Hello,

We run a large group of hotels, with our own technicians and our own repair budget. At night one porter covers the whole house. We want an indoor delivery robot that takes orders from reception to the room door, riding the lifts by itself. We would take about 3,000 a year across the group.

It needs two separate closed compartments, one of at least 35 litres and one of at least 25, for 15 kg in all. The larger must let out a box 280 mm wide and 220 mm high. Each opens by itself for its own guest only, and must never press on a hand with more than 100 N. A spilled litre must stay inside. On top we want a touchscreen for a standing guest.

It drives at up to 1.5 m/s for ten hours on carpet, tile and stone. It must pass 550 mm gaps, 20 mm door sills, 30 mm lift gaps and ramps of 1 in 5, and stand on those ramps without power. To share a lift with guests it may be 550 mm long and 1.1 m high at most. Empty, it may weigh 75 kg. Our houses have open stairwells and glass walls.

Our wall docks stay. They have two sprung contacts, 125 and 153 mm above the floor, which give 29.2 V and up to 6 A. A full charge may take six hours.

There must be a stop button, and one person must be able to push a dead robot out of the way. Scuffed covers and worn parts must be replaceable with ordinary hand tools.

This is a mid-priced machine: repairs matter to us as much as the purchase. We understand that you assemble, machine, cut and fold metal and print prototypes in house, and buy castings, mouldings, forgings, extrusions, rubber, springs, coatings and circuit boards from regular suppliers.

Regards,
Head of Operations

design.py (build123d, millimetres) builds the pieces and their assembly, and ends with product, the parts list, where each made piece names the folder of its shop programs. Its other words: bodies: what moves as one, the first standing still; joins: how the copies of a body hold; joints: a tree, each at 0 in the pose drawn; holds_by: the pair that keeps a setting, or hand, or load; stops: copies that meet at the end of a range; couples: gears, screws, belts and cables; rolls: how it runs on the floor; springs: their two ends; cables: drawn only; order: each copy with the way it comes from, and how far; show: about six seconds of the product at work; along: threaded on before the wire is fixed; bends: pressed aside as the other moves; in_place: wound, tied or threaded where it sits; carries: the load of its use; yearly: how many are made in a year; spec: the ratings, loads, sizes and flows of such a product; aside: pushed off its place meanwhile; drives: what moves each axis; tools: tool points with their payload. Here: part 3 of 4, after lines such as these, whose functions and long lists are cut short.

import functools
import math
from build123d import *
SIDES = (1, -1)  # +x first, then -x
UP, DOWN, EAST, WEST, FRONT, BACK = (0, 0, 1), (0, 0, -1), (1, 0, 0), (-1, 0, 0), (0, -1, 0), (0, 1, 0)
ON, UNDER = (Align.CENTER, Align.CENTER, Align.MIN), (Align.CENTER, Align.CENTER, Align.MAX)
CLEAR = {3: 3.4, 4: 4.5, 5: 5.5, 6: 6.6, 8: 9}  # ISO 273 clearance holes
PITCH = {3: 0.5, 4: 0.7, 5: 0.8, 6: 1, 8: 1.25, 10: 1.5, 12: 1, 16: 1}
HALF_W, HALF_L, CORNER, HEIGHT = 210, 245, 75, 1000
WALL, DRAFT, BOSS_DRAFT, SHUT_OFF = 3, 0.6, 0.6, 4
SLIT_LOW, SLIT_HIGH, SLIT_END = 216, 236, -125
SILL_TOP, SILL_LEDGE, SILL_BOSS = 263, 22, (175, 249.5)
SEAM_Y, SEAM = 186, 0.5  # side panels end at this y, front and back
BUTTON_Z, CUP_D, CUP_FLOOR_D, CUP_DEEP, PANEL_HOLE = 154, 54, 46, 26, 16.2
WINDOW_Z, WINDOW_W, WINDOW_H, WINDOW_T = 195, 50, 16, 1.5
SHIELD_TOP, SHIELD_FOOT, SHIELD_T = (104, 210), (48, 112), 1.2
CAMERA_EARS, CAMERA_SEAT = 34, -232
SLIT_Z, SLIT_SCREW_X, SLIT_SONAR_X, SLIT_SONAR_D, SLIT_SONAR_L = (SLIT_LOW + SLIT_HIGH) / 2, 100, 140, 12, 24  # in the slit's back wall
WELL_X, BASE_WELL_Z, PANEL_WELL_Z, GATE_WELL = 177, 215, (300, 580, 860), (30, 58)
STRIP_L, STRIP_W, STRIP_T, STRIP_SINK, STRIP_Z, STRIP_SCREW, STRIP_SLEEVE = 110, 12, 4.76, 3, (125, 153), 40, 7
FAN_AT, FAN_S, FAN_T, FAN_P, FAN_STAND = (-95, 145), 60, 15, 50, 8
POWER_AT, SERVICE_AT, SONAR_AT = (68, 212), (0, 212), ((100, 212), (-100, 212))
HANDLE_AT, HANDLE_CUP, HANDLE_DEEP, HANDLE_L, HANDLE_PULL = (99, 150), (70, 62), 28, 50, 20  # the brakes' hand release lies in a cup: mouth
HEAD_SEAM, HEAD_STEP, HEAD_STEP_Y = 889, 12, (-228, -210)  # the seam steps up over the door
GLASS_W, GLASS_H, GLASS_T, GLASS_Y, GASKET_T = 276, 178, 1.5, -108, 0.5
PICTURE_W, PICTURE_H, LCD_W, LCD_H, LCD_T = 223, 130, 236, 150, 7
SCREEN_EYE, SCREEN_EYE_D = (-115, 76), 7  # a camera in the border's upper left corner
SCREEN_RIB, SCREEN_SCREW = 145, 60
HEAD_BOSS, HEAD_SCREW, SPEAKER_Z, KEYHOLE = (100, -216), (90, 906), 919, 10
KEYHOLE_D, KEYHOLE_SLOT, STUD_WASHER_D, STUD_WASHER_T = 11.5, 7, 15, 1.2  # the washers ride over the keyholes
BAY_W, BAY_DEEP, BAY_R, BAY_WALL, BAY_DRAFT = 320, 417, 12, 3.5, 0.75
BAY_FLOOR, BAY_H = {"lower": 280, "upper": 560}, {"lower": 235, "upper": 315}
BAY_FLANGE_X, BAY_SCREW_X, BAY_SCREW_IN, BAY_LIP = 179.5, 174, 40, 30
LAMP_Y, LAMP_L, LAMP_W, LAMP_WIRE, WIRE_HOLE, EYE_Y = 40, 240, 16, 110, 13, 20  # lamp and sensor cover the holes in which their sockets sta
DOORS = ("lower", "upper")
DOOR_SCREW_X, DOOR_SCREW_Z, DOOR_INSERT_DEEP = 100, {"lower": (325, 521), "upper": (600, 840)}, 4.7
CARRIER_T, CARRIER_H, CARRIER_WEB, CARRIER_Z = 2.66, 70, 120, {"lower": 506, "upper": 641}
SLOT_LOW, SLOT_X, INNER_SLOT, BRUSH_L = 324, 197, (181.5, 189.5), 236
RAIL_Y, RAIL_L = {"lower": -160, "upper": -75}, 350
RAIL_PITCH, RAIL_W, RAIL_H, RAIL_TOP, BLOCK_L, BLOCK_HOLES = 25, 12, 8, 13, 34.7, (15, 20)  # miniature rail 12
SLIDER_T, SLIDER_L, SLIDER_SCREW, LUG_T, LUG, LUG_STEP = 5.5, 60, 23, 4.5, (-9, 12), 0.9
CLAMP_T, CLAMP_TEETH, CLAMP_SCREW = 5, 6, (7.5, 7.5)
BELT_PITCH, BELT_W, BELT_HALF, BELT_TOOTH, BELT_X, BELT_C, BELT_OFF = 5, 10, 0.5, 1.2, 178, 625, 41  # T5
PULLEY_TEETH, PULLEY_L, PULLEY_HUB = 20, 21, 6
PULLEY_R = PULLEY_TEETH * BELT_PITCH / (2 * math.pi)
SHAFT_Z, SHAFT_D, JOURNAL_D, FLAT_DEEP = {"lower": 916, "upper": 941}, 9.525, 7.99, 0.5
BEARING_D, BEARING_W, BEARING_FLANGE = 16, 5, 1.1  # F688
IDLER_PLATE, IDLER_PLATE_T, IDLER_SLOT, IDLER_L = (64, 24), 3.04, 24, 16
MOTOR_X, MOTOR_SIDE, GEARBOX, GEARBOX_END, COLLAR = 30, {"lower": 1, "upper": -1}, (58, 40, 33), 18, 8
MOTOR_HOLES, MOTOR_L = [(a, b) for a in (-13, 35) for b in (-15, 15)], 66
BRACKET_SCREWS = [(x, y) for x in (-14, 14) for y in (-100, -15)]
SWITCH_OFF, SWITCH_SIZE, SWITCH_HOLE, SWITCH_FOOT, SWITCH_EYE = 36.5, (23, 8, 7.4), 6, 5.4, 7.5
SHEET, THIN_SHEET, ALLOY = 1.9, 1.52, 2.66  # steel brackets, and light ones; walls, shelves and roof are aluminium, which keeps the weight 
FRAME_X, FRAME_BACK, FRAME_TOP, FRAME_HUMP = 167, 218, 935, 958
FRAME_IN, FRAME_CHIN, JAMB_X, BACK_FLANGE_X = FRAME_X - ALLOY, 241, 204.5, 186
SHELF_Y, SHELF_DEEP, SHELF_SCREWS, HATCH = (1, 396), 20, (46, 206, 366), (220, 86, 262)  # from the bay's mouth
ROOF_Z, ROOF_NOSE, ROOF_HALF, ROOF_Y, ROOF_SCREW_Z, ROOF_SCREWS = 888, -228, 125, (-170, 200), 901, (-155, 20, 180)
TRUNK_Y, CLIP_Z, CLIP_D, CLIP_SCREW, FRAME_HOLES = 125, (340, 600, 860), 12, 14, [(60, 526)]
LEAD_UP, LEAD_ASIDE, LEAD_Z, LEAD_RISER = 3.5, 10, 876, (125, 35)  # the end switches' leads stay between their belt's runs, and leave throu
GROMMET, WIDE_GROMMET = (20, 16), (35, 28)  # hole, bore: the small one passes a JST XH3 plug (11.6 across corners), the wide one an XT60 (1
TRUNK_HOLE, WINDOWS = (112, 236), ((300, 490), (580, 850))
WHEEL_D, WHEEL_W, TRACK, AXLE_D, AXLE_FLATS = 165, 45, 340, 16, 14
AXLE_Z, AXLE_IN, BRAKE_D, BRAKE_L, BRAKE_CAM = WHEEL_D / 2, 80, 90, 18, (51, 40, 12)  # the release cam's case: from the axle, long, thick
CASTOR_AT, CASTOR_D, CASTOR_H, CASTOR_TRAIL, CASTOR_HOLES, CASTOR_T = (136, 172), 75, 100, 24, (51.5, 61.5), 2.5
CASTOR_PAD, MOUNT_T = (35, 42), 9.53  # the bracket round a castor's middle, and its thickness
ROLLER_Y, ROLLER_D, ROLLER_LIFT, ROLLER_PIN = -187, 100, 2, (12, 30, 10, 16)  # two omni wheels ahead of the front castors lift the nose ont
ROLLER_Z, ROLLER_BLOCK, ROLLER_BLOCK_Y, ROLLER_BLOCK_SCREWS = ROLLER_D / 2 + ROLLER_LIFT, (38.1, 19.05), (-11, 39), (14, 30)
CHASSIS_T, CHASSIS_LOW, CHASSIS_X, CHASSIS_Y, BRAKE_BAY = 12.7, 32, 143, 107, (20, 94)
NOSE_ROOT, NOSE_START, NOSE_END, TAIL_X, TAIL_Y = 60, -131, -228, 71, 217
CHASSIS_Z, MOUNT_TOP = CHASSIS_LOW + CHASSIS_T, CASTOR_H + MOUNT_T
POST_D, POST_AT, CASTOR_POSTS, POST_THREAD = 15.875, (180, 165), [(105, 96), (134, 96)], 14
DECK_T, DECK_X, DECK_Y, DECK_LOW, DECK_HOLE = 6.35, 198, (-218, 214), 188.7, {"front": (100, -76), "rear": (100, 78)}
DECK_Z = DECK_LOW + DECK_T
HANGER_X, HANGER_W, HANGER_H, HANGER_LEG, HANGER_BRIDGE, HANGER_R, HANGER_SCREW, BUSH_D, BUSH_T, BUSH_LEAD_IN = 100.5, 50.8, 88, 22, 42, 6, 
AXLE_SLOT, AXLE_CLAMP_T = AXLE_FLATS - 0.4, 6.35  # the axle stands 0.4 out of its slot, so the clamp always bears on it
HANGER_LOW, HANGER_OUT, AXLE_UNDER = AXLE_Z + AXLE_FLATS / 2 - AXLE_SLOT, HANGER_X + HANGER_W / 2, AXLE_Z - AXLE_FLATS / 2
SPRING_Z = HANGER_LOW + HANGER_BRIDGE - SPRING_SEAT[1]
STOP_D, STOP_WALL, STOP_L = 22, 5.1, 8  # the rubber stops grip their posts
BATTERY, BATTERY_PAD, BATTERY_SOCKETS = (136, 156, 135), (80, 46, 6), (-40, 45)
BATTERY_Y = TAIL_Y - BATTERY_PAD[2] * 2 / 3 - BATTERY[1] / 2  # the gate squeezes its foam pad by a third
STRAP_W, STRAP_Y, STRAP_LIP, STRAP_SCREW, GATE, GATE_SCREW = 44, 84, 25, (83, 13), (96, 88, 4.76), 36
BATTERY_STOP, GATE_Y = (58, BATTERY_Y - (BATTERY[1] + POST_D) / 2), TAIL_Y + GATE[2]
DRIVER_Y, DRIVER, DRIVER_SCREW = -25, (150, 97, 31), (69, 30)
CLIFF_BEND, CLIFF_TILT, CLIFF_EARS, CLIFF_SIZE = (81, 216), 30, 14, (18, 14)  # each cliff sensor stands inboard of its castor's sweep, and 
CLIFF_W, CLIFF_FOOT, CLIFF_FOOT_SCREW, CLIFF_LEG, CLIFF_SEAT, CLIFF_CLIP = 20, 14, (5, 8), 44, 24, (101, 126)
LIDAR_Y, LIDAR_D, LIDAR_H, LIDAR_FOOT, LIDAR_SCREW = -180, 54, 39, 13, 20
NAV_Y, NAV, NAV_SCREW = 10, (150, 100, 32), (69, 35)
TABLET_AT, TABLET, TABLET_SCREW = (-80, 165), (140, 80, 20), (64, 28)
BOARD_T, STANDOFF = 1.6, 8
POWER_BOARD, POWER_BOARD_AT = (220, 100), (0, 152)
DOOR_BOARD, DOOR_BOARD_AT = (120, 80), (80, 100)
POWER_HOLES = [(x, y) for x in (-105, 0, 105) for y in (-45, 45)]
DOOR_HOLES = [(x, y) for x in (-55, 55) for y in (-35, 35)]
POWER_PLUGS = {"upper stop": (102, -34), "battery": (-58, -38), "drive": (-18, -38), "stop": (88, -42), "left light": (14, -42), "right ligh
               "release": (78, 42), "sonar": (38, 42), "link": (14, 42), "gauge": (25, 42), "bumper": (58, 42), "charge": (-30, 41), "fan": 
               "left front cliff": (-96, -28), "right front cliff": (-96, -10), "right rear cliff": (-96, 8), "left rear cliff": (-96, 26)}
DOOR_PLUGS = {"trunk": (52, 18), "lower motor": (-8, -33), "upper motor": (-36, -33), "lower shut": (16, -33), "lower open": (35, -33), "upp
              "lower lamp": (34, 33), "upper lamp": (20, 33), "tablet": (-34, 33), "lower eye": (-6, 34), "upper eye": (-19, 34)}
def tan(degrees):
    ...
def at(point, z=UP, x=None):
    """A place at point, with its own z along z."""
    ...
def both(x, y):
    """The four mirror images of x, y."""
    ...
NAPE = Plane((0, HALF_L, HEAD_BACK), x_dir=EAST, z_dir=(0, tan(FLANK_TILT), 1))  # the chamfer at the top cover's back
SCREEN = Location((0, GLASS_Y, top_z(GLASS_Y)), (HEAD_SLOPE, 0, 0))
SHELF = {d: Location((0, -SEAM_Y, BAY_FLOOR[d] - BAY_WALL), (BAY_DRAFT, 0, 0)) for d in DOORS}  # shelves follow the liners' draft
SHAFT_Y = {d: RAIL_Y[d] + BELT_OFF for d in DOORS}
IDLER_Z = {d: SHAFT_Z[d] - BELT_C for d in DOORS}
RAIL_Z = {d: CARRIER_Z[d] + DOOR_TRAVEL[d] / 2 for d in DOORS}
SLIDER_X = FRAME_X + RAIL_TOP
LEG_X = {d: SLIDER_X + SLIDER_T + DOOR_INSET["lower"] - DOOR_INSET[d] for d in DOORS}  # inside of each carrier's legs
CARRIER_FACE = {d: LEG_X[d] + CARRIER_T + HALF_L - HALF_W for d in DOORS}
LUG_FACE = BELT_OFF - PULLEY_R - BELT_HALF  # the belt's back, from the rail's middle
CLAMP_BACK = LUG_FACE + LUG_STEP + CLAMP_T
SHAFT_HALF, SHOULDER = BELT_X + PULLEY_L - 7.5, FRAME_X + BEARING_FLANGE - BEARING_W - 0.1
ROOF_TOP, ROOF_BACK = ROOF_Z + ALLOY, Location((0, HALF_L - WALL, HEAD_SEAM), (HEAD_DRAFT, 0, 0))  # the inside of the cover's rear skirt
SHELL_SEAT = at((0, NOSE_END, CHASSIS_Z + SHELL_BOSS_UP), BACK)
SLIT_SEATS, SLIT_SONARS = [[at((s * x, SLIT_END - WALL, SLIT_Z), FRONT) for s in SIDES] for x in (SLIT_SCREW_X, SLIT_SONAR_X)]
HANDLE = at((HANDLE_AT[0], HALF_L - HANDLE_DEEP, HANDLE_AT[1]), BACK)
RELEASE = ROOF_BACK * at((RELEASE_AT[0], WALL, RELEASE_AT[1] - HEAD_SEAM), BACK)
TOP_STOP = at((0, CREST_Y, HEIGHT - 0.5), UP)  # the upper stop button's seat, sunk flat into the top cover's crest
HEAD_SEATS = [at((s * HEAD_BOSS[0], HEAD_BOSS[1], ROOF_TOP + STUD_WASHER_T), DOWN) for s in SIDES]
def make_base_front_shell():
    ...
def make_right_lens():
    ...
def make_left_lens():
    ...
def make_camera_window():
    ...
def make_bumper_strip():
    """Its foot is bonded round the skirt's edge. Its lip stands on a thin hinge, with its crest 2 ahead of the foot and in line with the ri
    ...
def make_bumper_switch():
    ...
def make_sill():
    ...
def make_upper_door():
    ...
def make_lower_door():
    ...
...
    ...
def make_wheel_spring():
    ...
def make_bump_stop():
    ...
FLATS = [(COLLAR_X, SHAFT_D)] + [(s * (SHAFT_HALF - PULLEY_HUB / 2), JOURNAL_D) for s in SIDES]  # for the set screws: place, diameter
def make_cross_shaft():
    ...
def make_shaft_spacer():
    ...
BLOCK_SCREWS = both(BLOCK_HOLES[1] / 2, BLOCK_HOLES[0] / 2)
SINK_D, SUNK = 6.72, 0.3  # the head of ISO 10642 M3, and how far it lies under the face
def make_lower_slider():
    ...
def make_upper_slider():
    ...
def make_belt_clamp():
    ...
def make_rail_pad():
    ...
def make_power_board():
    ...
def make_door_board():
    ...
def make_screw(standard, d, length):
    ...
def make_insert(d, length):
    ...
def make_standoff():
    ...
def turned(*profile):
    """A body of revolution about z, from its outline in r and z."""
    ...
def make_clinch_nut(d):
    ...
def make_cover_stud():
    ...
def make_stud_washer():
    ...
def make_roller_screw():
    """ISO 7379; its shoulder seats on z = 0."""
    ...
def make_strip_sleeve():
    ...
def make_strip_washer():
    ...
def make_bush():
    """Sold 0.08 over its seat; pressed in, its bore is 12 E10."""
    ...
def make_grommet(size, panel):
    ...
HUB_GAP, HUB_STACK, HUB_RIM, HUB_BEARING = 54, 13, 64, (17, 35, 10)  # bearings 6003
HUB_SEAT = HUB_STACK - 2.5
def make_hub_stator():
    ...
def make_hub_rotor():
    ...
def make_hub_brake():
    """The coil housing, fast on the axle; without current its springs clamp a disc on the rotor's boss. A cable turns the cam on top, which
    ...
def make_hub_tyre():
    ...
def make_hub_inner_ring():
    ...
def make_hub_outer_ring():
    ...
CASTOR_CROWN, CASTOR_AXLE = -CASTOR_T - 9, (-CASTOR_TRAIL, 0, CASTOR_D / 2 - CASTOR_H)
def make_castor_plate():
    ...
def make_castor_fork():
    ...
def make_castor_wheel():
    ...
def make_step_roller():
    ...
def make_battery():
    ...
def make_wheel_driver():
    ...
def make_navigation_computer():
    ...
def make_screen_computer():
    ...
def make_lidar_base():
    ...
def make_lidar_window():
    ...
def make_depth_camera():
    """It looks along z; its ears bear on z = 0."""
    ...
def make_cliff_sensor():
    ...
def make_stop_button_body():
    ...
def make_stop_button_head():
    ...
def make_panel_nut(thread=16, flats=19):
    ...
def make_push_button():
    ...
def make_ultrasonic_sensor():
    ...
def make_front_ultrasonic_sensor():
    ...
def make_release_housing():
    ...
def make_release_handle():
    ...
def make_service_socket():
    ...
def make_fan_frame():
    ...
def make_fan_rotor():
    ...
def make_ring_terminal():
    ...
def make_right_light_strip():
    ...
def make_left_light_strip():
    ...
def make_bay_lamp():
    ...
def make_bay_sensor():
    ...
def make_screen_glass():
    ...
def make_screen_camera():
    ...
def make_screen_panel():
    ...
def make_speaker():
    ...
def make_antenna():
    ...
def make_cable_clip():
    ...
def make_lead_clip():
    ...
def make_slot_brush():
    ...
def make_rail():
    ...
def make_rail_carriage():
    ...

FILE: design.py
def toothed_wheel(z):
    """The flanged rim of a 20-tooth T5 pulley, from z up."""
    r = PULLEY_R - 0.42
    with BuildPart() as rim:
        with Locations((0, 0, z), (0, 0, z + 13.5)):
            Cylinder(18, 1.5, align=ON)
        with BuildSketch(Plane.XY.offset(z + 1.5)):
            Circle(r)
            with PolarLocations(r, PULLEY_TEETH):
                Polygon((0.3, 1.7), (-1.95, 0.9), (-1.95, -0.9), (0.3, -1.7), align=None, mode=Mode.SUBTRACT)
        extrude(amount=12)
    return rim.part


@functools.cache
def make_pulley():
    with BuildPart() as pulley:
        Cylinder(23 / 2, PULLEY_HUB, align=ON)
        add(toothed_wheel(PULLEY_HUB))
        drill(8, [(0, 0)], PULLEY_L)
        drill(4, [at((8, 0, PULLEY_HUB / 2), EAST)], 6)
    return pulley.part


def idler_core(play, bore):
    return turned((bore, 0), (4 + play, 0), (4 + play, 3 - play), (7 + play, 3 - play), (7 + play, 13 + play), (4 + play, 13 + play), (4 + play, IDLER_L), (bore, IDLER_L))


def make_idler_bearing():
    return idler_core(0, 5.1 / 2)


@functools.cache
def make_idler_wheel():
    with BuildPart() as wheel:
        add(toothed_wheel(0.5))
        add(idler_core(0.05, 0), mode=Mode.SUBTRACT)
    return wheel.part


def belt_point(s, h):
    """The point that lies s along the belt's pitch line and h outside it."""
    half, s = divmod(s % (2 * BELT_C + PULLEY_TEETH * BELT_PITCH), BELT_C + PULLEY_TEETH * BELT_PITCH / 2)
    turn = max(0, s - BELT_C) / PULLEY_R
    x, y = min(s, BELT_C) + (PULLEY_R + h) * math.sin(turn), (PULLEY_R + h) * math.cos(turn)
    return (BELT_C - x, -y) if half else (x, y)


@functools.cache
def make_belt():
    tooth = ((-1.325, -BELT_HALF), (-0.888, -BELT_HALF - BELT_TOOTH), (0.888, -BELT_HALF - BELT_TOOTH), (1.325, -BELT_HALF))
    with BuildPart() as belt:
        with BuildSketch():
            with Locations((BELT_C / 2, 0)):
                SlotCenterToCenter(BELT_C, 2 * (PULLEY_R + BELT_HALF))
            Polygon(*[belt_point(k * BELT_PITCH + u, h) for k in range(2 * BELT_C // BELT_PITCH + PULLEY_TEETH) for u, h in tooth], align=None, mode=Mode.SUBTRACT)
        extrude(amount=BELT_W / 2, both=True)
    return belt.part


def make_shaft_inner_ring():
    return tube(10.6, 8, BEARING_W)


def make_shaft_outer_ring():
    r, seat = BEARING_D / 2, BEARING_W - BEARING_FLANGE
    return turned((5.35, 0), (r, 0), (r, seat), (r + 1, seat), (r + 1, BEARING_W), (5.35, BEARING_W))


def make_door_motor():
    """Its z runs along the output, from the mounting face; the motor lies along x."""
    long, wide, high = GEARBOX
    with BuildPart() as motor:
        with BuildSketch():
            with Locations((long / 2 - GEARBOX_END, 0)):
                RectangleRounded(long, wide, 3)
            Circle(7.05, mode=Mode.SUBTRACT)
        extrude(amount=high)
        drill(4, MOTOR_HOLES, 6)
        with Locations(at((long - GEARBOX_END, 0, high / 2), EAST)):
            add(turned((0, 0), (15.75, 0), (15.75, 51), (14.5, 52), (14.5, MOTOR_L - 1), (13.5, MOTOR_L), (0, MOTOR_L)))  # motor and encoder
    return motor.part


def make_door_motor_output():
    bore, collar = SHAFT_D / 2 + 0.015, GEARBOX[2] + 0.5
    with BuildPart() as output:
        add(turned((bore, 0.2), (7, 0.2), (7, collar), (10.5, collar), (10.5, collar + COLLAR), (bore, collar + COLLAR)))
        drill(4, [at((8, 0, collar + COLLAR / 2), EAST)], 6)
    return output.part


def make_end_switch():
    with BuildPart() as switch:
        Box(*SWITCH_SIZE, align=ON)
        with Locations((SWITCH_SIZE[0] / 2, 0, SWITCH_FOOT)):  # the step for its screw's head
            Box(SWITCH_SIZE[0] - 2, *SWITCH_SIZE[1:], align=ON, mode=Mode.SUBTRACT)
        drill(CLEAR[3], [(SWITCH_HOLE, 0)])
    return switch.part


# ---------------------------------------------------------------- where each copy stands; of a pair, the one at +x comes first

HERE = [Location()]
PAIRS = [(d, s) for d in DOORS for s in SIDES]
HUBS = [at((s * TRACK / 2, 0, AXLE_Z), (s, 0, 0), UP) for s in SIDES]
HUB_RINGS = [hub * Pos(0, 0, z) for hub in HUBS for z in (HUB_SEAT, -HUB_SEAT - HUB_BEARING[2])]
SWIVELS = [at((x, y, CASTOR_H), UP, FRONT) for x, y in CASTORS]
STOP_BUTTON = [at((0, CUP_DEEP - HALF_L, BUTTON_Z), FRONT), TOP_STOP]
FAN = at((FAN_AT[0], HALF_L - WALL - FAN_STAND, FAN_AT[1]), FRONT)
STRIP_BACK = HALF_L - STRIP_SINK - WALL
SLIDERS = [at((s * SLIDER_X, RAIL_Y[d], CARRIER_Z[d]), (0, 0, s), (s, 0, 0)) for d, s in PAIRS]
BOARD_Z = {"power": DECK_Z + STANDOFF, "door": ROOF_TOP + STANDOFF}
SILL_SEATS = [at((s * SILL_BOSS[0], -SEAM_Y, SILL_BOSS[1]), BACK) for s in SIDES]
DOOR_SEATS = [at((s * DOOR_SCREW_X, -CARRIER_FACE[d], z), BACK) for d, s in PAIRS for z in DOOR_SCREW_Z[d]]
SIDE_SCREW_SEATS, SIDE_STUD_SEATS = [p for s in SIDES for p in side_seats(s)[:2]], [p for s in SIDES for p in side_seats(s)[2:]]
CLIFF_MOUNTS = [at((s * CLIFF_BEND[0], t * CLIFF_BEND[1], CASTOR_H), UP, (t, 0, 0)) for s, t in both(1, 1)]
CLIFFS = [p * CLIFF_ON_LEG for p in CLIFF_MOUNTS]
GATE_PLACE = at((0, GATE_Y, CHASSIS_LOW), FRONT)


def lift(places, by):
    return [p * Pos(0, 0, by) for p in places]


def outside(side, points, x=FRAME_X, along=None):
    """Places on a side frame that look outward."""
    return [at((side * x, y, z), (side, 0, 0), along) for y, z in points]


def each_drive(points, x=FRAME_X, along=None):
    """The same places for both doors, on both side frames."""
    return [p for d, s in PAIRS for p in outside(s, points(d), x, along)]


def on_back(*points):
    return [at((x, HALF_L, z), BACK) for x, z in points]


def on_ceiling(y):
    """A place on each bay's ceiling, y behind its mouth."""
    return [Location((0, y - SEAM_Y, BAY_FLOOR[d] + BAY_H[d] - y * tan(BAY_DRAFT)), (-BAY_DRAFT, 0, 0)) for d in DOORS]


def shaft_end(d):
    return [(SHAFT_Y[d], SHAFT_Z[d])]


def idler_pin(d):
    return [(SHAFT_Y[d], IDLER_Z[d])]


AT = {
    # running gear
    "Chassis": HERE, "Deck": [Pos(0, 0, DECK_LOW)], "Deck post": level(both(*POST_AT), MOUNT_TOP), "Guide post": level(GUIDES, CHASSIS_Z), "Castor post": level(LOW_POSTS, CHASSIS_Z),
    "Lower post screw, thread lock": level(POST_SCREWS, CHASSIS_LOW, DOWN), "Upper post screw, thread lock": level(DECK_SCREWS, DECK_Z),
    "Castor bracket": [at((0, 0, CASTOR_H + MOUNT_T / 2), (0, 0, s * t), (s, 0, 0)) for s, t in both(1, 1)], "Castor bracket screw, thread lock": level(LOW_POSTS, MOUNT_TOP),
    "Deck post screw, thread lock": level(both(*POST_AT), CASTOR_H, DOWN),
    "Castor plate": SWIVELS, "Castor fork": SWIVELS, "Castor wheel": [p * at(CASTOR_AXLE, BACK) for p in SWIVELS], "Castor screw, thread lock": level(sum(CASTOR_SCREWS, []), CASTOR_H - CASTOR_T, DOWN),
    "Wheel carrier": [at((s * HANGER_X, 0, HANGER_LOW), DOWN, (s, 0, 0)) for s in SIDES], "Upper bush": level(GUIDES, HANGER_LOW + HANGER_H), "Lower bush": level(GUIDES, HANGER_LOW, DOWN),
    "Wheel spring": level(SPRINGS, SPRING_Z), "Spring guide": level(SPRINGS, DECK_LOW, DOWN), "Spring guide screw, thread lock": level(SPRINGS, DECK_Z),
    "Roller block": [Pos(0, ROLLER_Y, CHASSIS_Z)], "Roller block screw, thread lock": level(NOSE_SCREWS, CHASSIS_LOW, DOWN),
    "Step roller": [at((s * (ROLLER_BLOCK[0] + ROLLER_PIN[1]) / 2, ROLLER_Y, ROLLER_Z), EAST) for s in SIDES], "Roller screw, thread lock": [at((s * ROLLER_BLOCK[0] / 2, ROLLER_Y, ROLLER_Z), (s, 0, 0)) for s in SIDES],
    "Axle clamp": level(paired([(HANGER_X, 0)]), AXLE_UNDER, DOWN), "Axle clamp screw, thread lock": level(both(HANGER_X, HANGER_SCREW), AXLE_UNDER - AXLE_CLAMP_T, DOWN),
    "Bump stop": level(GUIDES, DECK_LOW - STOP_L), "Droop stop": level(GUIDES, CHASSIS_Z),
    "Hub stator": HUBS, "Hub brake": HUBS, "Hub rotor": HUBS, "Tyre": HUBS, "Hub bearing inner ring": HUB_RINGS, "Hub bearing outer ring": HUB_RINGS,
    # electrics in the base
    "Battery": [Pos(0, BATTERY_Y, CHASSIS_Z)], "Battery stop": level(paired([BATTERY_STOP]), CHASSIS_Z),
    "Battery strap": [at((0, STRAP_Y, CHASSIS_Z), UP, (s, 0, 0)) for s in SIDES], "Strap screw": level(STRAP_SCREWS, CHASSIS_Z + SHEET),
    "Battery gate": [GATE_PLACE], "Battery pad": [GATE_PLACE * Pos(0, GATE[1] - BATTERY_PAD[1] / 2 - 5, GATE[2])], "Gate screw": lift(GATE_SCREWS, GATE[2]),
    "Wheel driver": [at((0, DRIVER_Y, CHASSIS_Z), UP, BACK)], "Driver screw, thread lock": level(DRIVER_SCREWS, CHASSIS_Z + 2),
    "Power board": level([POWER_BOARD_AT], BOARD_Z["power"]), "Power board standoff": level(about(POWER_BOARD_AT, POWER_HOLES), DECK_Z),
    "Power board screw": level(about(POWER_BOARD_AT, POWER_HOLES), BOARD_Z["power"] + BOARD_T),
    "Cliff bracket": CLIFF_MOUNTS, "Cliff bracket screw": [p * q for p in CLIFF_MOUNTS for q in level(paired([CLIFF_FOOT_SCREW]), -THIN_SHEET, DOWN)],
    "Cliff sensor": CLIFFS, "Cliff sensor screw": [p * Pos(s * CLIFF_EARS, 0, 2) for p in CLIFFS for s in SIDES],
    "Cliff lead clip": [at((x, y, MOUNT_TOP), UP, BACK) for x, y in both(*CLIFF_CLIP)],
    "Deck grommet": level(DECK_HOLES, DECK_LOW + DECK_T / 2), "Deck clip": [DECK_CLIP], "Deck clip screw": [DECK_CLIP * Pos(CLIP_SCREW, 0, 2)],
    "Lidar base": [Pos(0, LIDAR_Y, DECK_Z)], "Lidar head": [Pos(0, LIDAR_Y, DECK_Z)], "Lidar screw": level(LIDAR_SCREWS, DECK_LOW, DOWN),
    "Navigation computer": [Pos(0, NAV_Y, DECK_Z)], "Navigation computer screw": level(NAV_SCREWS, DECK_Z + 2),
    # front of the base
    "Base front shell": HERE, "Shell insert": [SHELL_SEAT], "Shell bracket": [Pos(0, NOSE_END, CHASSIS_Z)], "Shell bracket screw": lift([SHELL_SEAT], SHEET), "Lower shell screw": level(NOSE_FEET, CHASSIS_LOW, DOWN),
    "Slit bracket": level(paired([(SLIT_SCREW_X, SLIT_END)]), DECK_Z), "Slit bracket screw": level(SLIT_FEET, DECK_Z + SHEET),
    "Slit bracket nut": [p * at((0, 0, -WALL - SHEET), DOWN) for p in SLIT_SEATS], "Upper shell screw": SLIT_SEATS,
    "Front ultrasonic sensor": SLIT_SONARS, "Front ultrasonic sensor nut": lift(SLIT_SONARS, -WALL - 3),
    "Right light strip": HERE, "Left light strip": HERE, "Right lens": HERE, "Left lens": HERE,
    "Camera window": [at((0, WINDOW_T - SHIELD_T - HALF_L, WINDOW_Z), FRONT)], "Depth camera": [at((0, CAMERA_SEAT, WINDOW_Z), FRONT)],
    "Camera screw": [at((s * CAMERA_EARS, CAMERA_SEAT + 2, WINDOW_Z), BACK) for s in SIDES],

    "Stop button body": STOP_BUTTON, "Stop button head": STOP_BUTTON, "Stop button nut": lift(STOP_BUTTON, -WALL - 3),
    "Bumper strip": HERE, "Bumper switch": HERE,
    # tower
    "Right frame": HERE, "Left frame": HERE, "Foot screw": level(FEET, DECK_Z + ALLOY), "Shelf": [SHELF[d] for d in DOORS], "Shelf screw": [p for s in SIDES for d in DOORS for p in outside(s, SHELF_HOLES[d])],
    "Roof": HERE, "Roof screw": [p for s in SIDES for p in outside(s, [(y, ROOF_SCREW_Z) for y in ROOF_SCREWS])],
    "Shelf nut": [SHELF[d] * at((s * (FRAME_IN - ALLOY), y, 7 - SHELF_DEEP), (-s, 0, 0)) for d, s in PAIRS for y in SHELF_SCREWS],
    "Roof side nut": [at((s * (FRAME_IN - ALLOY), y, ROOF_SCREW_Z), (-s, 0, 0)) for s in SIDES for y in ROOF_SCREWS], "Roof nut": level(BRACKET_SCREWS + TABLET_SCREWS, ROOF_Z, DOWN),
    "Roof back nut": [p * at((0, 0, -WALL - ALLOY), DOWN) for p in HEAD_SCREWS], "Standoff nut": level(about(DOOR_BOARD_AT, DOOR_HOLES), ROOF_Z, DOWN),
    "Jamb nut": [at((s * BAY_SCREW_X, ALLOY - SEAM_Y, z), BACK) for s in SIDES for d in DOORS for z in BAY_SCREW_Z[d]],
    "Flange nut": [at((s * WELL_X, FRAME_BACK - ALLOY, z), FRONT) for s in SIDES for z in (BASE_WELL_Z, *PANEL_WELL_Z)], "Cable clip nut": [at((FRAME_IN, TRUNK_Y + CLIP_SCREW, z), WEST) for z in CLIP_Z],
    "Lead clip": outside(1, [(SWITCH_AT[k][0] + LEAD_ASIDE * (k != 2), z) for k, z in ((0, 600), (0, 700), (0, 780), (3, 450), (3, 560), (3, 690), (3, 810), (2, 760))], along=UP),
    "Grommet": outside(1, WALL_HOLES, FRAME_X - ALLOY / 2) + level(ROOF_HOLES, ROOF_Z + ALLOY / 2), "Trunk grommet": outside(1, [TRUNK_HOLE], FRAME_X - ALLOY / 2),
    "Cable clip": outside(1, [(TRUNK_Y, z) for z in CLIP_Z]), "Cable clip screw": outside(1, [(TRUNK_Y + CLIP_SCREW, z) for z in CLIP_Z], FRAME_X + 2),
    "Lower liner": [Pos(0, -SEAM_Y, BAY_FLOOR["lower"])], "Upper liner": [Pos(0, -SEAM_Y, BAY_FLOOR["upper"])],
    "Liner screw": [at((s * BAY_SCREW_X, -SEAM_Y - WALL, z), FRONT) for d, s in PAIRS for z in BAY_SCREW_Z[d]],
    "Bay lamp": on_ceiling(LAMP_Y), "Bay sensor": on_ceiling(EYE_Y), "Bay rim": [Location((0, -SEAM_Y, BAY_FLOOR[d]), (BAY_DRAFT, 0, 0)) for d in DOORS],
    "Sill": HERE, "Sill insert": SILL_SEATS, "Sill screw": lift(SILL_SEATS, ALLOY),
    "Slot brush": [at((s * x, ALLOY - SEAM_Y, z), (0, 0, s * way), (s * way, 0, 0)) for x, z, way in ((INNER_SLOT[1] + 0.5, LEGS["lower"][1] - BRUSH_L / 2, -1), (SLOT_X - 0.5, SLOT_LOW + BRUSH_L / 2, 1)) for s in SIDES],
    # door drives
    "Rail": each_drive(lambda d: [(RAIL_Y[d], RAIL_Z[d])], along=UP), "Rail carriage": each_drive(lambda d: [(RAIL_Y[d], CARRIER_Z[d])], along=UP),
    "Rail screw, thread lock": each_drive(RAIL_HOLES.get, FRAME_X + RAIL_H - 4.5),
    "Rail pad": each_drive(lambda d: [(RAIL_Y[d], RAIL_Z[d] - t * (RAIL_L - RAIL_PITCH) / 2) for t in SIDES], FRAME_X + RAIL_H, UP),
    "Lower slider": SLIDERS[:2], "Upper slider": SLIDERS[2:], "Slider screw, thread lock": [p * at((SLIDER_T - SUNK, y, z), EAST) for p in SLIDERS for y, z in BLOCK_SCREWS],
    "Belt clamp": [p * Pos(0, LUG_FACE + LUG_STEP, 0) for p in SLIDERS],
    "Belt clamp screw, thread lock": [p * at((CLAMP_SCREW[0], CLAMP_BACK + flag, t * CLAMP_SCREW[1]), BACK) for p, flag in zip(SLIDERS, (THIN_SHEET, 0) * 2) for t in SIDES], "Switch flag": SLIDERS[::2],
    "Belt": each_drive(shaft_end, BELT_X, DOWN), "Pulley": [at((s * SHAFT_HALF, SHAFT_Y[d], SHAFT_Z[d]), (-s, 0, 0), UP) for d, s in PAIRS],
    "Cross shaft": [at((0, SHAFT_Y[d], SHAFT_Z[d]), UP, (MOTOR_SIDE[d], 0, 0)) for d in DOORS],
    "Set screw, thread lock": [Pos(MOTOR_SIDE[d] * x, SHAFT_Y[d], SHAFT_Z[d] + size / 2 - FLAT_DEEP + 6) for d in DOORS for x, size in FLATS],
    "Shaft bearing inner ring": each_drive(shaft_end, FRAME_X + BEARING_FLANGE - BEARING_W), "Shaft bearing outer ring": each_drive(shaft_end, FRAME_X + BEARING_FLANGE - BEARING_W),
    "Shaft spacer": each_drive(shaft_end, FRAME_X + BEARING_FLANGE),
    "Idler plate": each_drive(idler_pin), "Idler plate screw, thread lock": each_drive(lambda d: [(SHAFT_Y[d] + t * IDLER_SLOT, IDLER_Z[d]) for t in SIDES], FRAME_X + IDLER_PLATE_T),
    "Idler bearing": each_drive(idler_pin, FRAME_X + IDLER_PLATE_T), "Idler wheel": each_drive(idler_pin, FRAME_X + IDLER_PLATE_T, UP), "Idler screw, thread lock": each_drive(idler_pin, FRAME_X + IDLER_PLATE_T + IDLER_L),
    "Motor bracket": HERE, "Motor bracket screw, thread lock": level(BRACKET_SCREWS, ROOF_TOP + SHEET), "Door motor": [motor_place(d) for d in DOORS],
    "Door motor output": [p for d in DOORS for p in outside(MOTOR_SIDE[d], shaft_end(d), MOTOR_X, UP)],
    "Door motor screw, thread lock": [motor_place(d) * at((x, y, -SHEET), DOWN) for d in DOORS for x, y in MOTOR_HOLES],
    "End switch": outside(1, SWITCH_AT, along=UP), "End switch screw": outside(1, about((0, SWITCH_HOLE), SWITCH_AT), FRAME_X + SWITCH_FOOT),
    # doors
    "Lower door": HERE, "Upper door": HERE, "Lower door carrier": HERE, "Upper door carrier": HERE, "Door insert": DOOR_SEATS, "Door screw": lift(DOOR_SEATS, CARRIER_T),
    "Leg screw, thread lock": [p for d, s in PAIRS for p in outside(s, [(RAIL_Y[d], CARRIER_Z[d] + t * SLIDER_SCREW) for t in SIDES], LEG_X[d] + CARRIER_T)],
    # head
    "Door board": level([DOOR_BOARD_AT], BOARD_Z["door"]), "Door board standoff": level(about(DOOR_BOARD_AT, DOOR_HOLES), ROOF_TOP),
    "Door board screw": level(about(DOOR_BOARD_AT, DOOR_HOLES), BOARD_Z["door"] + BOARD_T),
    "Screen computer": level([TABLET_AT], ROOF_TOP), "Screen computer screw": level(TABLET_SCREWS, ROOF_TOP + 2), "Speaker": [ROOF_BACK * at((0, -ALLOY, SPEAKER_Z - HEAD_SEAM), FRONT)],
    "Top cover": HERE, "Cover insert": HEAD_SEATS, "Cover washer": HEAD_SEATS, "Cover stud": lift(HEAD_SEATS, STUD_WASHER_T), "Rear cover screw": HEAD_SCREWS,
    "Screen glass": [SCREEN], "Screen panel": [SCREEN], "Screen camera": [SCREEN * Pos(SCREEN_EYE)],
    "Screen gasket": lift([SCREEN], -GLASS_T - GASKET_T), "Screen bar": lift([SCREEN], -GLASS_T - LCD_T - THIN_SHEET),
    "Screen screw": [SCREEN * at((s * SCREEN_SCREW, 0, -GLASS_T - LCD_T - THIN_SHEET), DOWN) for s in SIDES],
    "Antenna": [NAPE.location * Pos(x, -26, -WALL) for x in (-90, 0, 90)],
    # sides and back
    "Right side panel": HERE, "Left side panel": HERE, "Side panel insert": side_seats(1) + side_seats(-1), "Side panel screw": lift(SIDE_SCREW_SEATS, ALLOY),
    "Side panel washer": SIDE_STUD_SEATS, "Side panel stud": lift(SIDE_STUD_SEATS, STUD_WASHER_T),
    "Rear panel": HERE, "Rear panel screw": lift([at(p, BACK) for p in PANEL_WELLS], WALL), "Base rear shell": HERE, "Rear shell screw": lift([at(p, BACK) for p in BASE_WELLS], WALL),
    "Charging strip": lift(on_back(*[(0, z) for z in STRIP_Z]), -STRIP_SINK), "Ring terminal": [at((-STRIP_SCREW, STRIP_BACK, z), FRONT) for z in STRIP_Z],
    "Strip washer": [at((STRIP_SCREW, STRIP_BACK, z), FRONT) for z in STRIP_Z], "Strip sleeve": [at((s * STRIP_SCREW, STRIP_BACK, z), BACK) for z in STRIP_Z for s in SIDES],
    "Charging strip screw": [at((s * STRIP_SCREW, STRIP_BACK - 0.8, z), FRONT) for z in STRIP_Z for s in SIDES],
    "Fan frame": [FAN], "Fan rotor": [FAN], "Fan screw": [FAN * Pos(x, y, FAN_T) for x, y in both(FAN_P / 2, FAN_P / 2)],
    "Power button": on_back(POWER_AT), "Release button": [RELEASE], "Service socket": on_back(SERVICE_AT), "Ultrasonic sensor": on_back(*SONAR_AT),
    "Release housing": [HANDLE], "Release handle": [HANDLE], "Panel nut": lift([RELEASE, HANDLE, *on_back(POWER_AT, SERVICE_AT, *SONAR_AT)], -WALL - 3),
}

if __name__ == "__main__":
    assembly = Compound(children=[
        *[p * make_chassis() for p in AT["Chassis"]],  # Chassis
        *[p * make_deck() for p in AT["Deck"]],  # Deck
        *[p * make_deck_post() for p in AT["Deck post"]],  # Deck post
        *[p * make_guide_post() for p in AT["Guide post"]],  # Guide post
        *[p * make_castor_post() for p in AT["Castor post"]],  # Castor post
        *[p * make_castor_post() for p in AT["Battery stop"]],  # Battery stop
        *[p * make_screw("ISO7380", 6, 25) for p in AT["Lower post screw, thread lock"]],  # Lower post screw, thread lock
        *[p * make_castor_bracket() for p in AT["Castor bracket"]],  # Castor bracket
        *[p * make_screw("ISO7380", 6, 20) for p in AT["Castor bracket screw, thread lock"]],  # Castor bracket screw, thread lock
        *[p * make_screw("ISO7380", 6, 20) for p in AT["Deck post screw, thread lock"]],  # Deck post screw, thread lock
        *[p * make_screw("ISO7380", 6, 16) for p in AT["Upper post screw, thread lock"]],  # Upper post screw, thread lock
        *[p * make_castor_plate() for p in AT["Castor plate"]],  # Castor plate
        *[p * make_castor_fork() for p in AT["Castor fork"]],  # Castor fork
        *[p * make_castor_wheel() for p in AT["Castor wheel"]],  # Castor wheel
        *[p * make_screw("ISO7380", 8, 12) for p in AT["Castor screw, thread lock"]],  # Castor screw, thread lock
        *[p * make_wheel_carrier() for p in AT["Wheel carrier"]],  # Wheel carrier
        *[p * make_bush() for p in AT["Upper bush"]],  # Upper bush
        *[p * make_bush() for p in AT["Lower bush"]],  # Lower bush
        *[p * make_wheel_spring() for p in AT["Wheel spring"]],  # Wheel spring
        *[p * make_castor_post() for p in AT["Spring guide"]],  # Spring guide
        *[p * make_screw("ISO7380", 6, 16) for p in AT["Spring guide screw, thread lock"]],  # Spring guide screw, thread lock
        *[p * make_roller_block() for p in AT["Roller block"]],  # Roller block
        *[p * make_screw("ISO7380", 6, 25) for p in AT["Roller block screw, thread lock"]],  # Roller block screw, thread lock
        *[p * make_step_roller() for p in AT["Step roller"]],  # Step roller
        *[p * make_roller_screw() for p in AT["Roller screw, thread lock"]],  # Roller screw, thread lock
        *[p * make_axle_clamp() for p in AT["Axle clamp"]],  # Axle clamp
        *[p * make_screw("ISO7380", 6, 16) for p in AT["Axle clamp screw, thread lock"]],  # Axle clamp screw, thread lock
        *[p * make_bump_stop() for p in AT["Bump stop"]],  # Bump stop
        *[p * make_bump_stop() for p in AT["Droop stop"]],  # Droop stop
        *[p * make_hub_stator() for p in AT["Hub stator"]],  # Hub stator
        *[p * make_hub_brake() for p in AT["Hub brake"]],  # Hub brake
        *[p * make_hub_rotor() for p in AT["Hub rotor"]],  # Hub rotor
        *[p * make_hub_tyre() for p in AT["Tyre"]],  # Tyre
        *[p * make_hub_inner_ring() for p in AT["Hub bearing inner ring"]],  # Hub bearing inner ring
        *[p * make_hub_outer_ring() for p in AT["Hub bearing outer ring"]],  # Hub bearing outer ring
        *[p * make_battery_pad() for p in AT["Battery pad"]],  # Battery pad
        *[p * make_battery_gate() for p in AT["Battery gate"]],  # Battery gate
        *[p * make_screw("ISO7380", 5, 16) for p in AT["Gate screw"]],  # Gate screw
        *[p * make_battery() for p in AT["Battery"]],  # Battery
        *[p * make_battery_strap() for p in AT["Battery strap"]],  # Battery strap
        *[p * make_screw("ISO7380", 5, 8) for p in AT["Strap screw"]],  # Strap screw
        *[p * make_wheel_driver() for p in AT["Wheel driver"]],  # Wheel driver
        *[p * make_screw("ISO7380", 4, 8) for p in AT["Driver screw, thread lock"]],  # Driver screw, thread lock
        *[p * make_power_board() for p in AT["Power board"]],  # Power board
        *[p * make_standoff() for p in AT["Power board standoff"]],  # Power board standoff
        *[p * make_screw("ISO7380", 3, 6) for p in AT["Power board screw"]],  # Power board screw
        *[p * make_cliff_sensor() for p in AT["Cliff sensor"]],  # Cliff sensor
        *[p * make_screw("ISO7380", 3, 6) for p in AT["Cliff sensor screw"]],  # Cliff sensor screw
        *[p * make_cliff_bracket() for p in AT["Cliff bracket"]],  # Cliff bracket
        *[p * make_screw("ISO7380", 3, 6) for p in AT["Cliff bracket screw"]],  # Cliff bracket screw
        *[p * make_lead_clip() for p in AT["Cliff lead clip"]],  # Cliff lead clip
        *[p * make_grommet(WIDE_GROMMET, DECK_T) for p in AT["Deck grommet"]],  # Deck grommet
        *[p * make_cable_clip() for p in AT["Deck clip"]],  # Deck clip
        *[p * make_screw("ISO7380", 4, 8) for p in AT["Deck clip screw"]],  # Deck clip screw
        *[p * make_lidar_base() for p in AT["Lidar base"]],  # Lidar base
        *[p * make_lidar_window() for p in AT["Lidar head"]],  # Lidar head
        *[p * make_screw("ISO7380", 3, 10) for p in AT["Lidar screw"]],  # Lidar screw
        *[p * make_navigation_computer() for p in AT["Navigation computer"]],  # Navigation computer
        *[p * make_screw("ISO7380", 4, 6) for p in AT["Navigation computer screw"]],  # Navigation computer screw
        *[p * make_shell_bracket() for p in AT["Shell bracket"]],  # Shell bracket
        *[p * make_screw("ISO7380", 4, 6) for p in AT["Shell bracket screw"]],  # Shell bracket screw
        *[p * make_base_front_shell() for p in AT["Base front shell"]],  # Base front shell
        *[p * make_insert(4, 6) for p in AT["Shell insert"]],  # Shell insert
        *[p * make_slit_bracket() for p in AT["Slit bracket"]],  # Slit bracket
        *[p * make_screw("ISO7380", 4, 6) for p in AT["Slit bracket screw"]],  # Slit bracket screw
        *[p * make_clinch_nut(4) for p in AT["Slit bracket nut"]],  # Slit bracket nut
        *[p * make_screw("ISO7380", 4, 8) for p in AT["Upper shell screw"]],  # Upper shell screw
        *[p * make_screw("ISO7380", 4, 16) for p in AT["Lower shell screw"]],  # Lower shell screw
        *[p * make_front_ultrasonic_sensor() for p in AT["Front ultrasonic sensor"]],  # Front ultrasonic sensor
        *[p * make_panel_nut(SLIT_SONAR_D, 15) for p in AT["Front ultrasonic sensor nut"]],  # Front ultrasonic sensor nut
        *[p * make_right_light_strip() for p in AT["Right light strip"]],  # Right light strip
        *[p * make_left_light_strip() for p in AT["Left light strip"]],  # Left light strip
        *[p * make_right_lens() for p in AT["Right lens"]],  # Right lens
        *[p * make_left_lens() for p in AT["Left lens"]],  # Left lens
        *[p * make_camera_window() for p in AT["Camera window"]],  # Camera window
        *[p * make_depth_camera() for p in AT["Depth camera"]],  # Depth camera
        *[p * make_screw("TAPPING", 2.9, 9.5) for p in AT["Camera screw"]],  # Camera screw
        *[p * make_stop_button_body() for p in AT["Stop button body"]],  # Stop button body
        *[p * make_stop_button_head() for p in AT["Stop button head"]],  # Stop button head
        *[p * make_panel_nut() for p in AT["Stop button nut"]],  # Stop button nut
        *[p * make_bumper_switch() for p in AT["Bumper switch"]],  # Bumper switch
        *[p * make_bumper_strip() for p in AT["Bumper strip"]],  # Bumper strip
        *[p * make_right_frame() for p in AT["Right frame"]],  # Right frame
        *[p * make_left_frame() for p in AT["Left frame"]],  # Left frame
        *[p * make_screw("ISO7380", 5, 8) for p in AT["Foot screw"]],  # Foot screw
        *[p * make_shelf() for p in AT["Shelf"]],  # Shelf
        *[p * make_screw("ISO7380", 4, 8) for p in AT["Shelf screw"]],  # Shelf screw
        *[p * make_roof() for p in AT["Roof"]],  # Roof
        *[p * make_screw("ISO7380", 4, 8) for p in AT["Roof screw"]],  # Roof screw
        *[p * make_clinch_nut(4) for p in AT["Shelf nut"]],  # Shelf nut
        *[p * make_clinch_nut(4) for p in AT["Roof side nut"]],  # Roof side nut
        *[p * make_clinch_nut(4) for p in AT["Roof nut"]],  # Roof nut
        *[p * make_clinch_nut(4) for p in AT["Roof back nut"]],  # Roof back nut
        *[p * make_clinch_nut(3) for p in AT["Standoff nut"]],  # Standoff nut
        *[p * make_clinch_nut(4) for p in AT["Jamb nut"]],  # Jamb nut
        *[p * make_clinch_nut(4) for p in AT["Flange nut"]],  # Flange nut
        *[p * make_clinch_nut(4) for p in AT["Cable clip nut"]],  # Cable clip nut
        *[p * make_lead_clip() for p in AT["Lead clip"]],  # Lead clip
        *[p * make_grommet(GROMMET, ALLOY) for p in AT["Grommet"]],  # Grommet
        *[p * make_grommet(WIDE_GROMMET, ALLOY) for p in AT["Trunk grommet"]],  # Trunk grommet
        *[p * make_cable_clip() for p in AT["Cable clip"]],  # Cable clip
        *[p * make_screw("ISO7380", 4, 8) for p in AT["Cable clip screw"]],  # Cable clip screw
        *[p * make_lower_liner() for p in AT["Lower liner"]],  # Lower liner
        *[p * make_upper_liner() for p in AT["Upper liner"]],  # Upper liner
        *[p * make_screw("ISO7380", 4, 8) for p in AT["Liner screw"]],  # Liner screw
        *[p * make_bay_lamp() for p in AT["Bay lamp"]],  # Bay lamp
        *[p * make_bay_sensor() for p in AT["Bay sensor"]],  # Bay sensor
        *[p * make_bay_rim() for p in AT["Bay rim"]],  # Bay rim
        *[p * make_sill() for p in AT["Sill"]],  # Sill
        *[p * make_insert(4, 6) for p in AT["Sill insert"]],  # Sill insert
        *[p * make_screw("ISO7380", 4, 8) for p in AT["Sill screw"]],  # Sill screw
        *[p * make_slot_brush() for p in AT["Slot brush"]],  # Slot brush
        *[p * make_rail() for p in AT["Rail"]],  # Rail
        *[p * make_rail_carriage() for p in AT["Rail carriage"]],  # Rail carriage
        *[p * make_screw("ISO4762", 3, 6) for p in AT["Rail screw, thread lock"]],  # Rail screw, thread lock
        *[p * make_rail_pad() for p in AT["Rail pad"]],  # Rail pad
        *[p * make_lower_slider() for p in AT["Lower slider"]],  # Lower slider
        *[p * make_upper_slider() for p in AT["Upper slider"]],  # Upper slider
        *[p * make_screw("ISO10642", 3, 8) for p in AT["Slider screw, thread lock"]],  # Slider screw, thread lock
        *[p * make_belt_clamp() for p in AT["Belt clamp"]],  # Belt clamp
        *[p * make_screw("ISO7380", 3, 10) for p in AT["Belt clamp screw, thread lock"]],  # Belt clamp screw, thread lock
        *[p * make_switch_flag() for p in AT["Switch flag"]],  # Switch flag
        *[p * make_belt() for p in AT["Belt"]],  # Belt
        *[p * make_pulley() for p in AT["Pulley"]],  # Pulley
        *[p * make_cross_shaft() for p in AT["Cross shaft"]],  # Cross shaft
        *[p * make_screw("ISO4026", 4, 6) for p in AT["Set screw, thread lock"]],  # Set screw, thread lock
        *[p * make_shaft_inner_ring() for p in AT["Shaft bearing inner ring"]],  # Shaft bearing inner ring
        *[p * make_shaft_outer_ring() for p in AT["Shaft bearing outer ring"]],  # Shaft bearing outer ring
        *[p * make_shaft_spacer() for p in AT["Shaft spacer"]],  # Shaft spacer
        *[p * make_idler_plate() for p in AT["Idler plate"]],  # Idler plate
        *[p * make_screw("ISO7380", 4, 6) for p in AT["Idler plate screw, thread lock"]],  # Idler plate screw, thread lock
        *[p * make_idler_bearing() for p in AT["Idler bearing"]],  # Idler bearing
        *[p * make_idler_wheel() for p in AT["Idler wheel"]],  # Idler wheel
        *[p * make_screw("ISO7380", 5, 20) for p in AT["Idler screw, thread lock"]],  # Idler screw, thread lock
        *[p * make_motor_bracket() for p in AT["Motor bracket"]],  # Motor bracket
        *[p * make_screw("ISO7380", 4, 8) for p in AT["Motor bracket screw, thread lock"]],  # Motor bracket screw, thread lock
        *[p * make_door_motor() for p in AT["Door motor"]],  # Door motor
        *[p * make_door_motor_output() for p in AT["Door motor output"]],  # Door motor output
        *[p * make_screw("ISO7380", 4, 6) for p in AT["Door motor screw, thread lock"]],  # Door motor screw, thread lock
        *[p * make_end_switch() for p in AT["End switch"]],  # End switch
        *[p * make_screw("ISO7380", 3, 8) for p in AT["End switch screw"]],  # End switch screw
        *[p * make_lower_door() for p in AT["Lower door"]],  # Lower door
        *[p * make_upper_door() for p in AT["Upper door"]],  # Upper door
        *[p * make_lower_door_carrier() for p in AT["Lower door carrier"]],  # Lower door carrier
        *[p * make_upper_door_carrier() for p in AT["Upper door carrier"]],  # Upper door carrier
        *[p * make_insert(3, 4) for p in AT["Door insert"]],  # Door insert
        *[p * make_screw("ISO7380", 3, 6) for p in AT["Door screw"]],  # Door screw
        *[p * make_screw("ISO7380", 4, 8) for p in AT["Leg screw, thread lock"]],  # Leg screw, thread lock
        *[p * make_door_board() for p in AT["Door board"]],  # Door board
        *[p * make_standoff() for p in AT["Door board standoff"]],  # Door board standoff
        *[p * make_screw("ISO7380", 3, 6) for p in AT["Door board screw"]],  # Door board screw
        *[p * make_screen_computer() for p in AT["Screen computer"]],  # Screen computer
        *[p * make_screw("ISO7380", 4, 8) for p in AT["Screen computer screw"]],  # Screen computer screw
        *[p * make_speaker() for p in AT["Speaker"]],  # Speaker
        *[p * make_top_cover() for p in AT["Top cover"]],  # Top cover
        *[p * make_insert(4, 6) for p in AT["Cover insert"]],  # Cover insert
        *[p * make_stud_washer() for p in AT["Cover washer"]],  # Cover washer
        *[p * make_cover_stud() for p in AT["Cover stud"]],  # Cover stud
        *[p * make_screw("ISO7380", 4, 8) for p in AT["Rear cover screw"]],  # Rear cover screw
        *[p * make_screen_glass() for p in AT["Screen glass"]],  # Screen glass
        *[p * make_screen_panel() for p in AT["Screen panel"]],  # Screen panel
        *[p * make_screen_camera() for p in AT["Screen camera"]],  # Screen camera
        *[p * make_screen_gasket() for p in AT["Screen gasket"]],  # Screen gasket
        *[p * make_screen_bar() for p in AT["Screen bar"]],  # Screen bar
        *[p * make_screw("ISO7380", 3, 6) for p in AT["Screen screw"]],  # Screen screw
        *[p * make_antenna() for p in AT["Antenna"]],  # Antenna
        *[p * make_right_side_panel() for p in AT["Right side panel"]],  # Right side panel
        *[p * make_left_side_panel() for p in AT["Left side panel"]],  # Left side panel
        *[p * make_insert(4, 6) for p in AT["Side panel insert"]],  # Side panel insert
        *[p * make_stud_washer() for p in AT["Side panel washer"]],  # Side panel washer
        *[p * make_cover_stud() for p in AT["Side panel stud"]],  # Side panel stud
        *[p * make_screw("ISO7380", 4, 8) for p in AT["Side panel screw"]],  # Side panel screw
        *[p * make_rear_panel() for p in AT["Rear panel"]],  # Rear panel
        *[p * make_screw("ISO7380", 4, 8) for p in AT["Rear panel screw"]],  # Rear panel screw
        *[p * make_base_rear_shell() for p in AT["Base rear shell"]],  # Base rear shell
        *[p * make_screw("ISO7380", 4, 8) for p in AT["Rear shell screw"]],  # Rear shell screw
        *[p * make_charging_strip() for p in AT["Charging strip"]],  # Charging strip
        *[p * make_ring_terminal() for p in AT["Ring terminal"]],  # Ring terminal
        *[p * make_strip_washer() for p in AT["Strip washer"]],  # Strip washer
        *[p * make_strip_sleeve() for p in AT["Strip sleeve"]],  # Strip sleeve
        *[p * make_screw("ISO7380", 4, 8) for p in AT["Charging strip screw"]],  # Charging strip screw
        *[p * make_fan_frame() for p in AT["Fan frame"]],  # Fan frame
        *[p * make_fan_rotor() for p in AT["Fan rotor"]],  # Fan rotor
        *[p * make_screw("TAPPING", 3.5, 22) for p in AT["Fan screw"]],  # Fan screw
        *[p * make_push_button() for p in AT["Power button"]],  # Power button
        *[p * make_push_button() for p in AT["Release button"]],  # Release button
        *[p * make_release_housing() for p in AT["Release housing"]],  # Release housing
        *[p * make_release_handle() for p in AT["Release handle"]],  # Release handle
        *[p * make_service_socket() for p in AT["Service socket"]],  # Service socket
        *[p * make_ultrasonic_sensor() for p in AT["Ultrasonic sensor"]],  # Ultrasonic sensor
        *[p * make_panel_nut() for p in AT["Panel nut"]],  # Panel nut
    ])


# ---------------------------------------------------------------- the product

def all_of(*names):
    return [f"{name}-{k + 1}" for name in names for k in range(len(AT[name]))]


def share(k, parts, *names):
    """Of each name's copies, the k-th of so many equal shares."""
    return [copy for name in names for n in [len(AT[name]) // parts] for copy in all_of(name)[k * n:(k + 1) * n]]


def door_copies(k):
    """All that moves with a door."""
    return all_of(*[f"{DOORS[k].title()} {part}" for part in ("door", "door carrier", "slider")]) + share(
        k, 2, "Rail carriage", "Switch flag", "Door insert", "Door screw", "Leg screw, thread lock", "Slider screw, thread lock", "Belt clamp", "Belt clamp screw, thread lock")


def made(material, finish, *names):
    return {name: {"folder": name.lower().replace(" ", "_"), "material": material, "finish": finish} for name in names}


def standard(size, *names):
    return {name: {"bought": size} for name in names}


def unit(sold_as, **parts):
    """A bought unit; each of its parts has material, finish, grams and perhaps more."""
    return {name.replace("_", " "): {"bought": sold_as, "material": material, "finish": finish, "grams": grams, **(more[0] if more else {})} for name, (material, finish, grams, *more) in parts.items()}


def threads(d, *runs, male=False):
    return {"threads": [{"male": male, "d": d, "pitch": PITCH[d], "from": list(a), "to": list(b)} for a, b in runs]}


def blind(d, points, z0, z1):
    return threads(d, *[((x, y, z0), (x, y, z1)) for x, y in points])


def put(copies, way, travel=30):
    return {"put": all_of(copies) if isinstance(copies, str) else copies, "from": list(way), "travel": travel}


def group(name, first, steps, way, travel):
    """Steps that build a group aside and then bring it in."""
    return [{"group": name, "steps": [{"put": first}, *steps]}, put(["@" + name], way, travel)]


def castor_steps(k):
    """A corner is built on the bench: post, castor and cliff sensor on their bracket."""
    mine, look = lambda *names: share(k, 4, *names), tuple(Plane(CLIFFS[k]).z_dir)
    return group(f"corner {k + 1}", mine("Castor bracket"), [
        put(mine("Deck post"), UP), put(mine("Deck post screw, thread lock"), DOWN), put(mine("Cliff lead clip"), UP), put(mine("Castor plate", "Castor fork", "Castor wheel"), DOWN, 110),
        *[{"put": share(2 * k + n, 8, "Castor screw, thread lock"), "path": [[0, 0, -22], [s * 12, 0, 0], [0, 0, -100]]} for n, s in enumerate(SIDES)],
        put(mine("Cliff bracket"), DOWN, 110), put(mine("Cliff bracket screw"), DOWN), put(mine("Cliff sensor"), look), put(mine("Cliff sensor screw"), look)], UP, 190)


def carrier_steps(k):
    """A wheel carrier lines its two posts up before they are screwed down."""
    mine = lambda *names: share(k, 2, *names)
    return group(f"{NAME[SIDES[k]]} slide", mine("Wheel carrier"), [
        put(mine("Upper bush"), UP), put(mine("Lower bush"), DOWN), put(mine("Guide post"), UP, 130), put(mine("Bump stop"), UP), put(mine("Droop stop"), DOWN),
        put(mine("Hub stator", "Hub brake", "Hub rotor", "Tyre", "Hub bearing inner ring", "Hub bearing outer ring"), (SIDES[k], 0, 0), 60),
        put(mine("Axle clamp"), DOWN, 80), put(mine("Axle clamp screw, thread lock"), DOWN)], UP, 190)


def shaft_steps(k):
    """A door's motor is laid in loose, the shaft goes through it and into its bearings, and only then is the motor screwed on."""
    return [put(share(k, 2, "Door motor", "Door motor output"), UP, 80) if k else {"put": share(k, 2, "Door motor", "Door motor output"), "path": [[0, -40, 0], [0, 0, 80]]},
            put(share(k, 2, "Cross shaft"), EAST, 400),
            *[put(share(2 * k + n, 4, "Shaft bearing inner ring", "Shaft bearing outer ring"), (s, 0, 0), 45) for n, s in enumerate(SIDES)],
            put(share(k, 2, "Door motor screw, thread lock"), (-MOTOR_SIDE[DOORS[k]], 0, 0), 15)]

def join(how, firsts, seconds):
    """Each of firsts with its share of seconds."""
    a, b = all_of(*firsts) if isinstance(firsts, tuple) else firsts, all_of(*seconds) if isinstance(seconds, tuple) else seconds
    return [[copy, b[k * len(b) // len(a)], how] for k, copy in enumerate(a)]


def lead(d, *corners, finish="black rubber", starts_on="base", bends=1, rounded=3.5):
    """A cable along corners, each rounded to so many diameters; its first bends go with the body that it starts on."""
    p = [Vector(c) for c in corners]
    through = [(p[0], (p[1] - p[0]).normalized())]
    for a, b, c in zip(p, p[1:], p[2:]):
        u, v = (b - a).normalized(), (c - b).normalized()
        cut = rounded * d * tan(u.get_angle(v) / 2)
        through += [(b - u * cut, u), (b + v * cut, v)]
    through.append((p[-1], (p[-1] - p[-2]).normalized()))
    return {"d": d, "finish": finish, "through": [[starts_on if k <= 2 * bends else "base", [round(x, 2) for x in q], [round(x, 3) for x in u]] for k, (q, u) in enumerate(through)]}


def plug(board_name, name, z, dx=0):
    """The two corners that lead down from height z into a board's plug."""
    (x, y), = about(POWER_BOARD_AT, [POWER_PLUGS[name]]) if board_name == "power" else about(DOOR_BOARD_AT, [DOOR_PLUGS[name]])
    return (x + dx, y, z), (x + dx, y, BOARD_Z[board_name] + BOARD_T)


def riser(side, end, turn, z, top, name):
    """The corners from height z up through a deck grommet, turn degrees outward from its front, and at height top on into a plug of the power board."""
    (x, y), r = DECK_HOLE[end], WIDE_GROMMET[1] / 2 - 5
    x, y = side * (x + r * math.sin(math.radians(turn))), y - r * math.cos(math.radians(turn))
    return (x, y, z), (x, y, top), *plug("power", name, top)


def cliff_lead(k, turn, top):
    """From a cliff sensor up past its castor's bracket, through the clip on it, and through the deck."""
    (s, t), (x, y), z = both(1, 1)[k], CLIFF_CLIP, MOUNT_TOP + LEAD_UP
    start, end = (CLIFFS[k] * Pos(CLIFF_SIZE[0] / 2, 0, 11)).position, "rear" if t > 0 else "front"
    return lead(3, start, (start.X, t * (y + 38), start.Z), (start.X, t * (y + 38), z), (s * x, t * (y + 14), z), (s * x, t * (y - 16), z), *riser(s, end, turn, 172, top, f"{NAME[s]} {end} cliff"))


def behind_deck(x, z, top, name, dx=0, y=228):
    """The corners from height z up behind the deck's edge, and at height top over into a plug of the power board."""
    return (x, y, z), (x, y, top), *plug("power", name, top, dx)


def switch_lead(k, name, aside=0):
    """From an end switch up between the belt's runs, in through the wall, back over the upper liner and up through the roof."""
    x, (y, z), (rx, ry), under, over = FRAME_X + LEAD_UP, SWITCH_AT[k], about(LEAD_RISER, both(1.5, 1.5))[k], ROOF_Z - 5, 936 + 3 * k
    top, hole = z + SWITCH_SIZE[0] / 2, y + 4 * bool(aside)
    dodge = [(x, y, top + 15), (x, y + aside, top + 55), (x, y + aside, LEAD_Z - 50), (x, hole, LEAD_Z - 20)] if aside else []
    return lead(2.5, (x, y, top), *dodge, (x, hole, LEAD_Z + 2), (rx, hole, under), (rx, ry, under), (rx, ry, over), *plug("door", name, over), finish="grey plastic")


NAME = {1: "right", -1: "left"}
CARRIAGE = ("bearing steel", "ground steel", 34, blind(3, both(BLOCK_HOLES[0] / 2, BLOCK_HOLES[1] / 2), RAIL_TOP, RAIL_TOP - 3.5))
BARREL, NUT = threads(16, ((0, 0, 0), (0, 0, -15)), male=True), threads(16, ((0, 0, 0), (0, 0, 3)))
SOFT = {"flexible": True}
OVER, DRIVER_TOP, NAV_BACK, TABLET_END, CLIP_X = 256, CHASSIS_Z + DRIVER[2], NAV_Y + NAV[1] / 2, TABLET_AT[0] + TABLET_SCREW[0] - 6, FRAME_X + CLIP_D / 2 + 1  # where the cables run
SOCKET_Y, SOCKET_Z, HANDLE_END, HUNG_Z = BATTERY_Y + BATTERY[1] / 2 - 4, CHASSIS_Z + BATTERY[2] - 14, HALF_L - HANDLE_DEEP - HANDLE_L, DECK_LOW - CLIP_D / 2 - 1
TRUNK_WAYS = about(TRUNK_HOLE, [(5, 8), (-8, -5), (5, -3), (-5, 7)])
SCREEN_UP, BACK_OUT = tuple(Plane(SCREEN).z_dir), tuple(Plane(ROOF_BACK).y_dir)

product = {
    "name": "Hotel room delivery robot",
    "yearly": 3000,
    "pieces": {
        **made("ABS", "white paint", "Base front shell", "Base rear shell", "Sill", "Lower door", "Upper door", "Right side panel", "Left side panel", "Rear panel", "Top cover"),
        **made("ABS", "white plastic", "Lower liner", "Upper liner", "Bay rim"),
        **made("PC", "#d8e4ff plastic", "Right lens", "Left lens"),
        **made("acrylic", "#6f7490 plastic", "Camera window"),
        **made("rubber", "black rubber", "Bumper strip", "Rail pad", "Bump stop"),
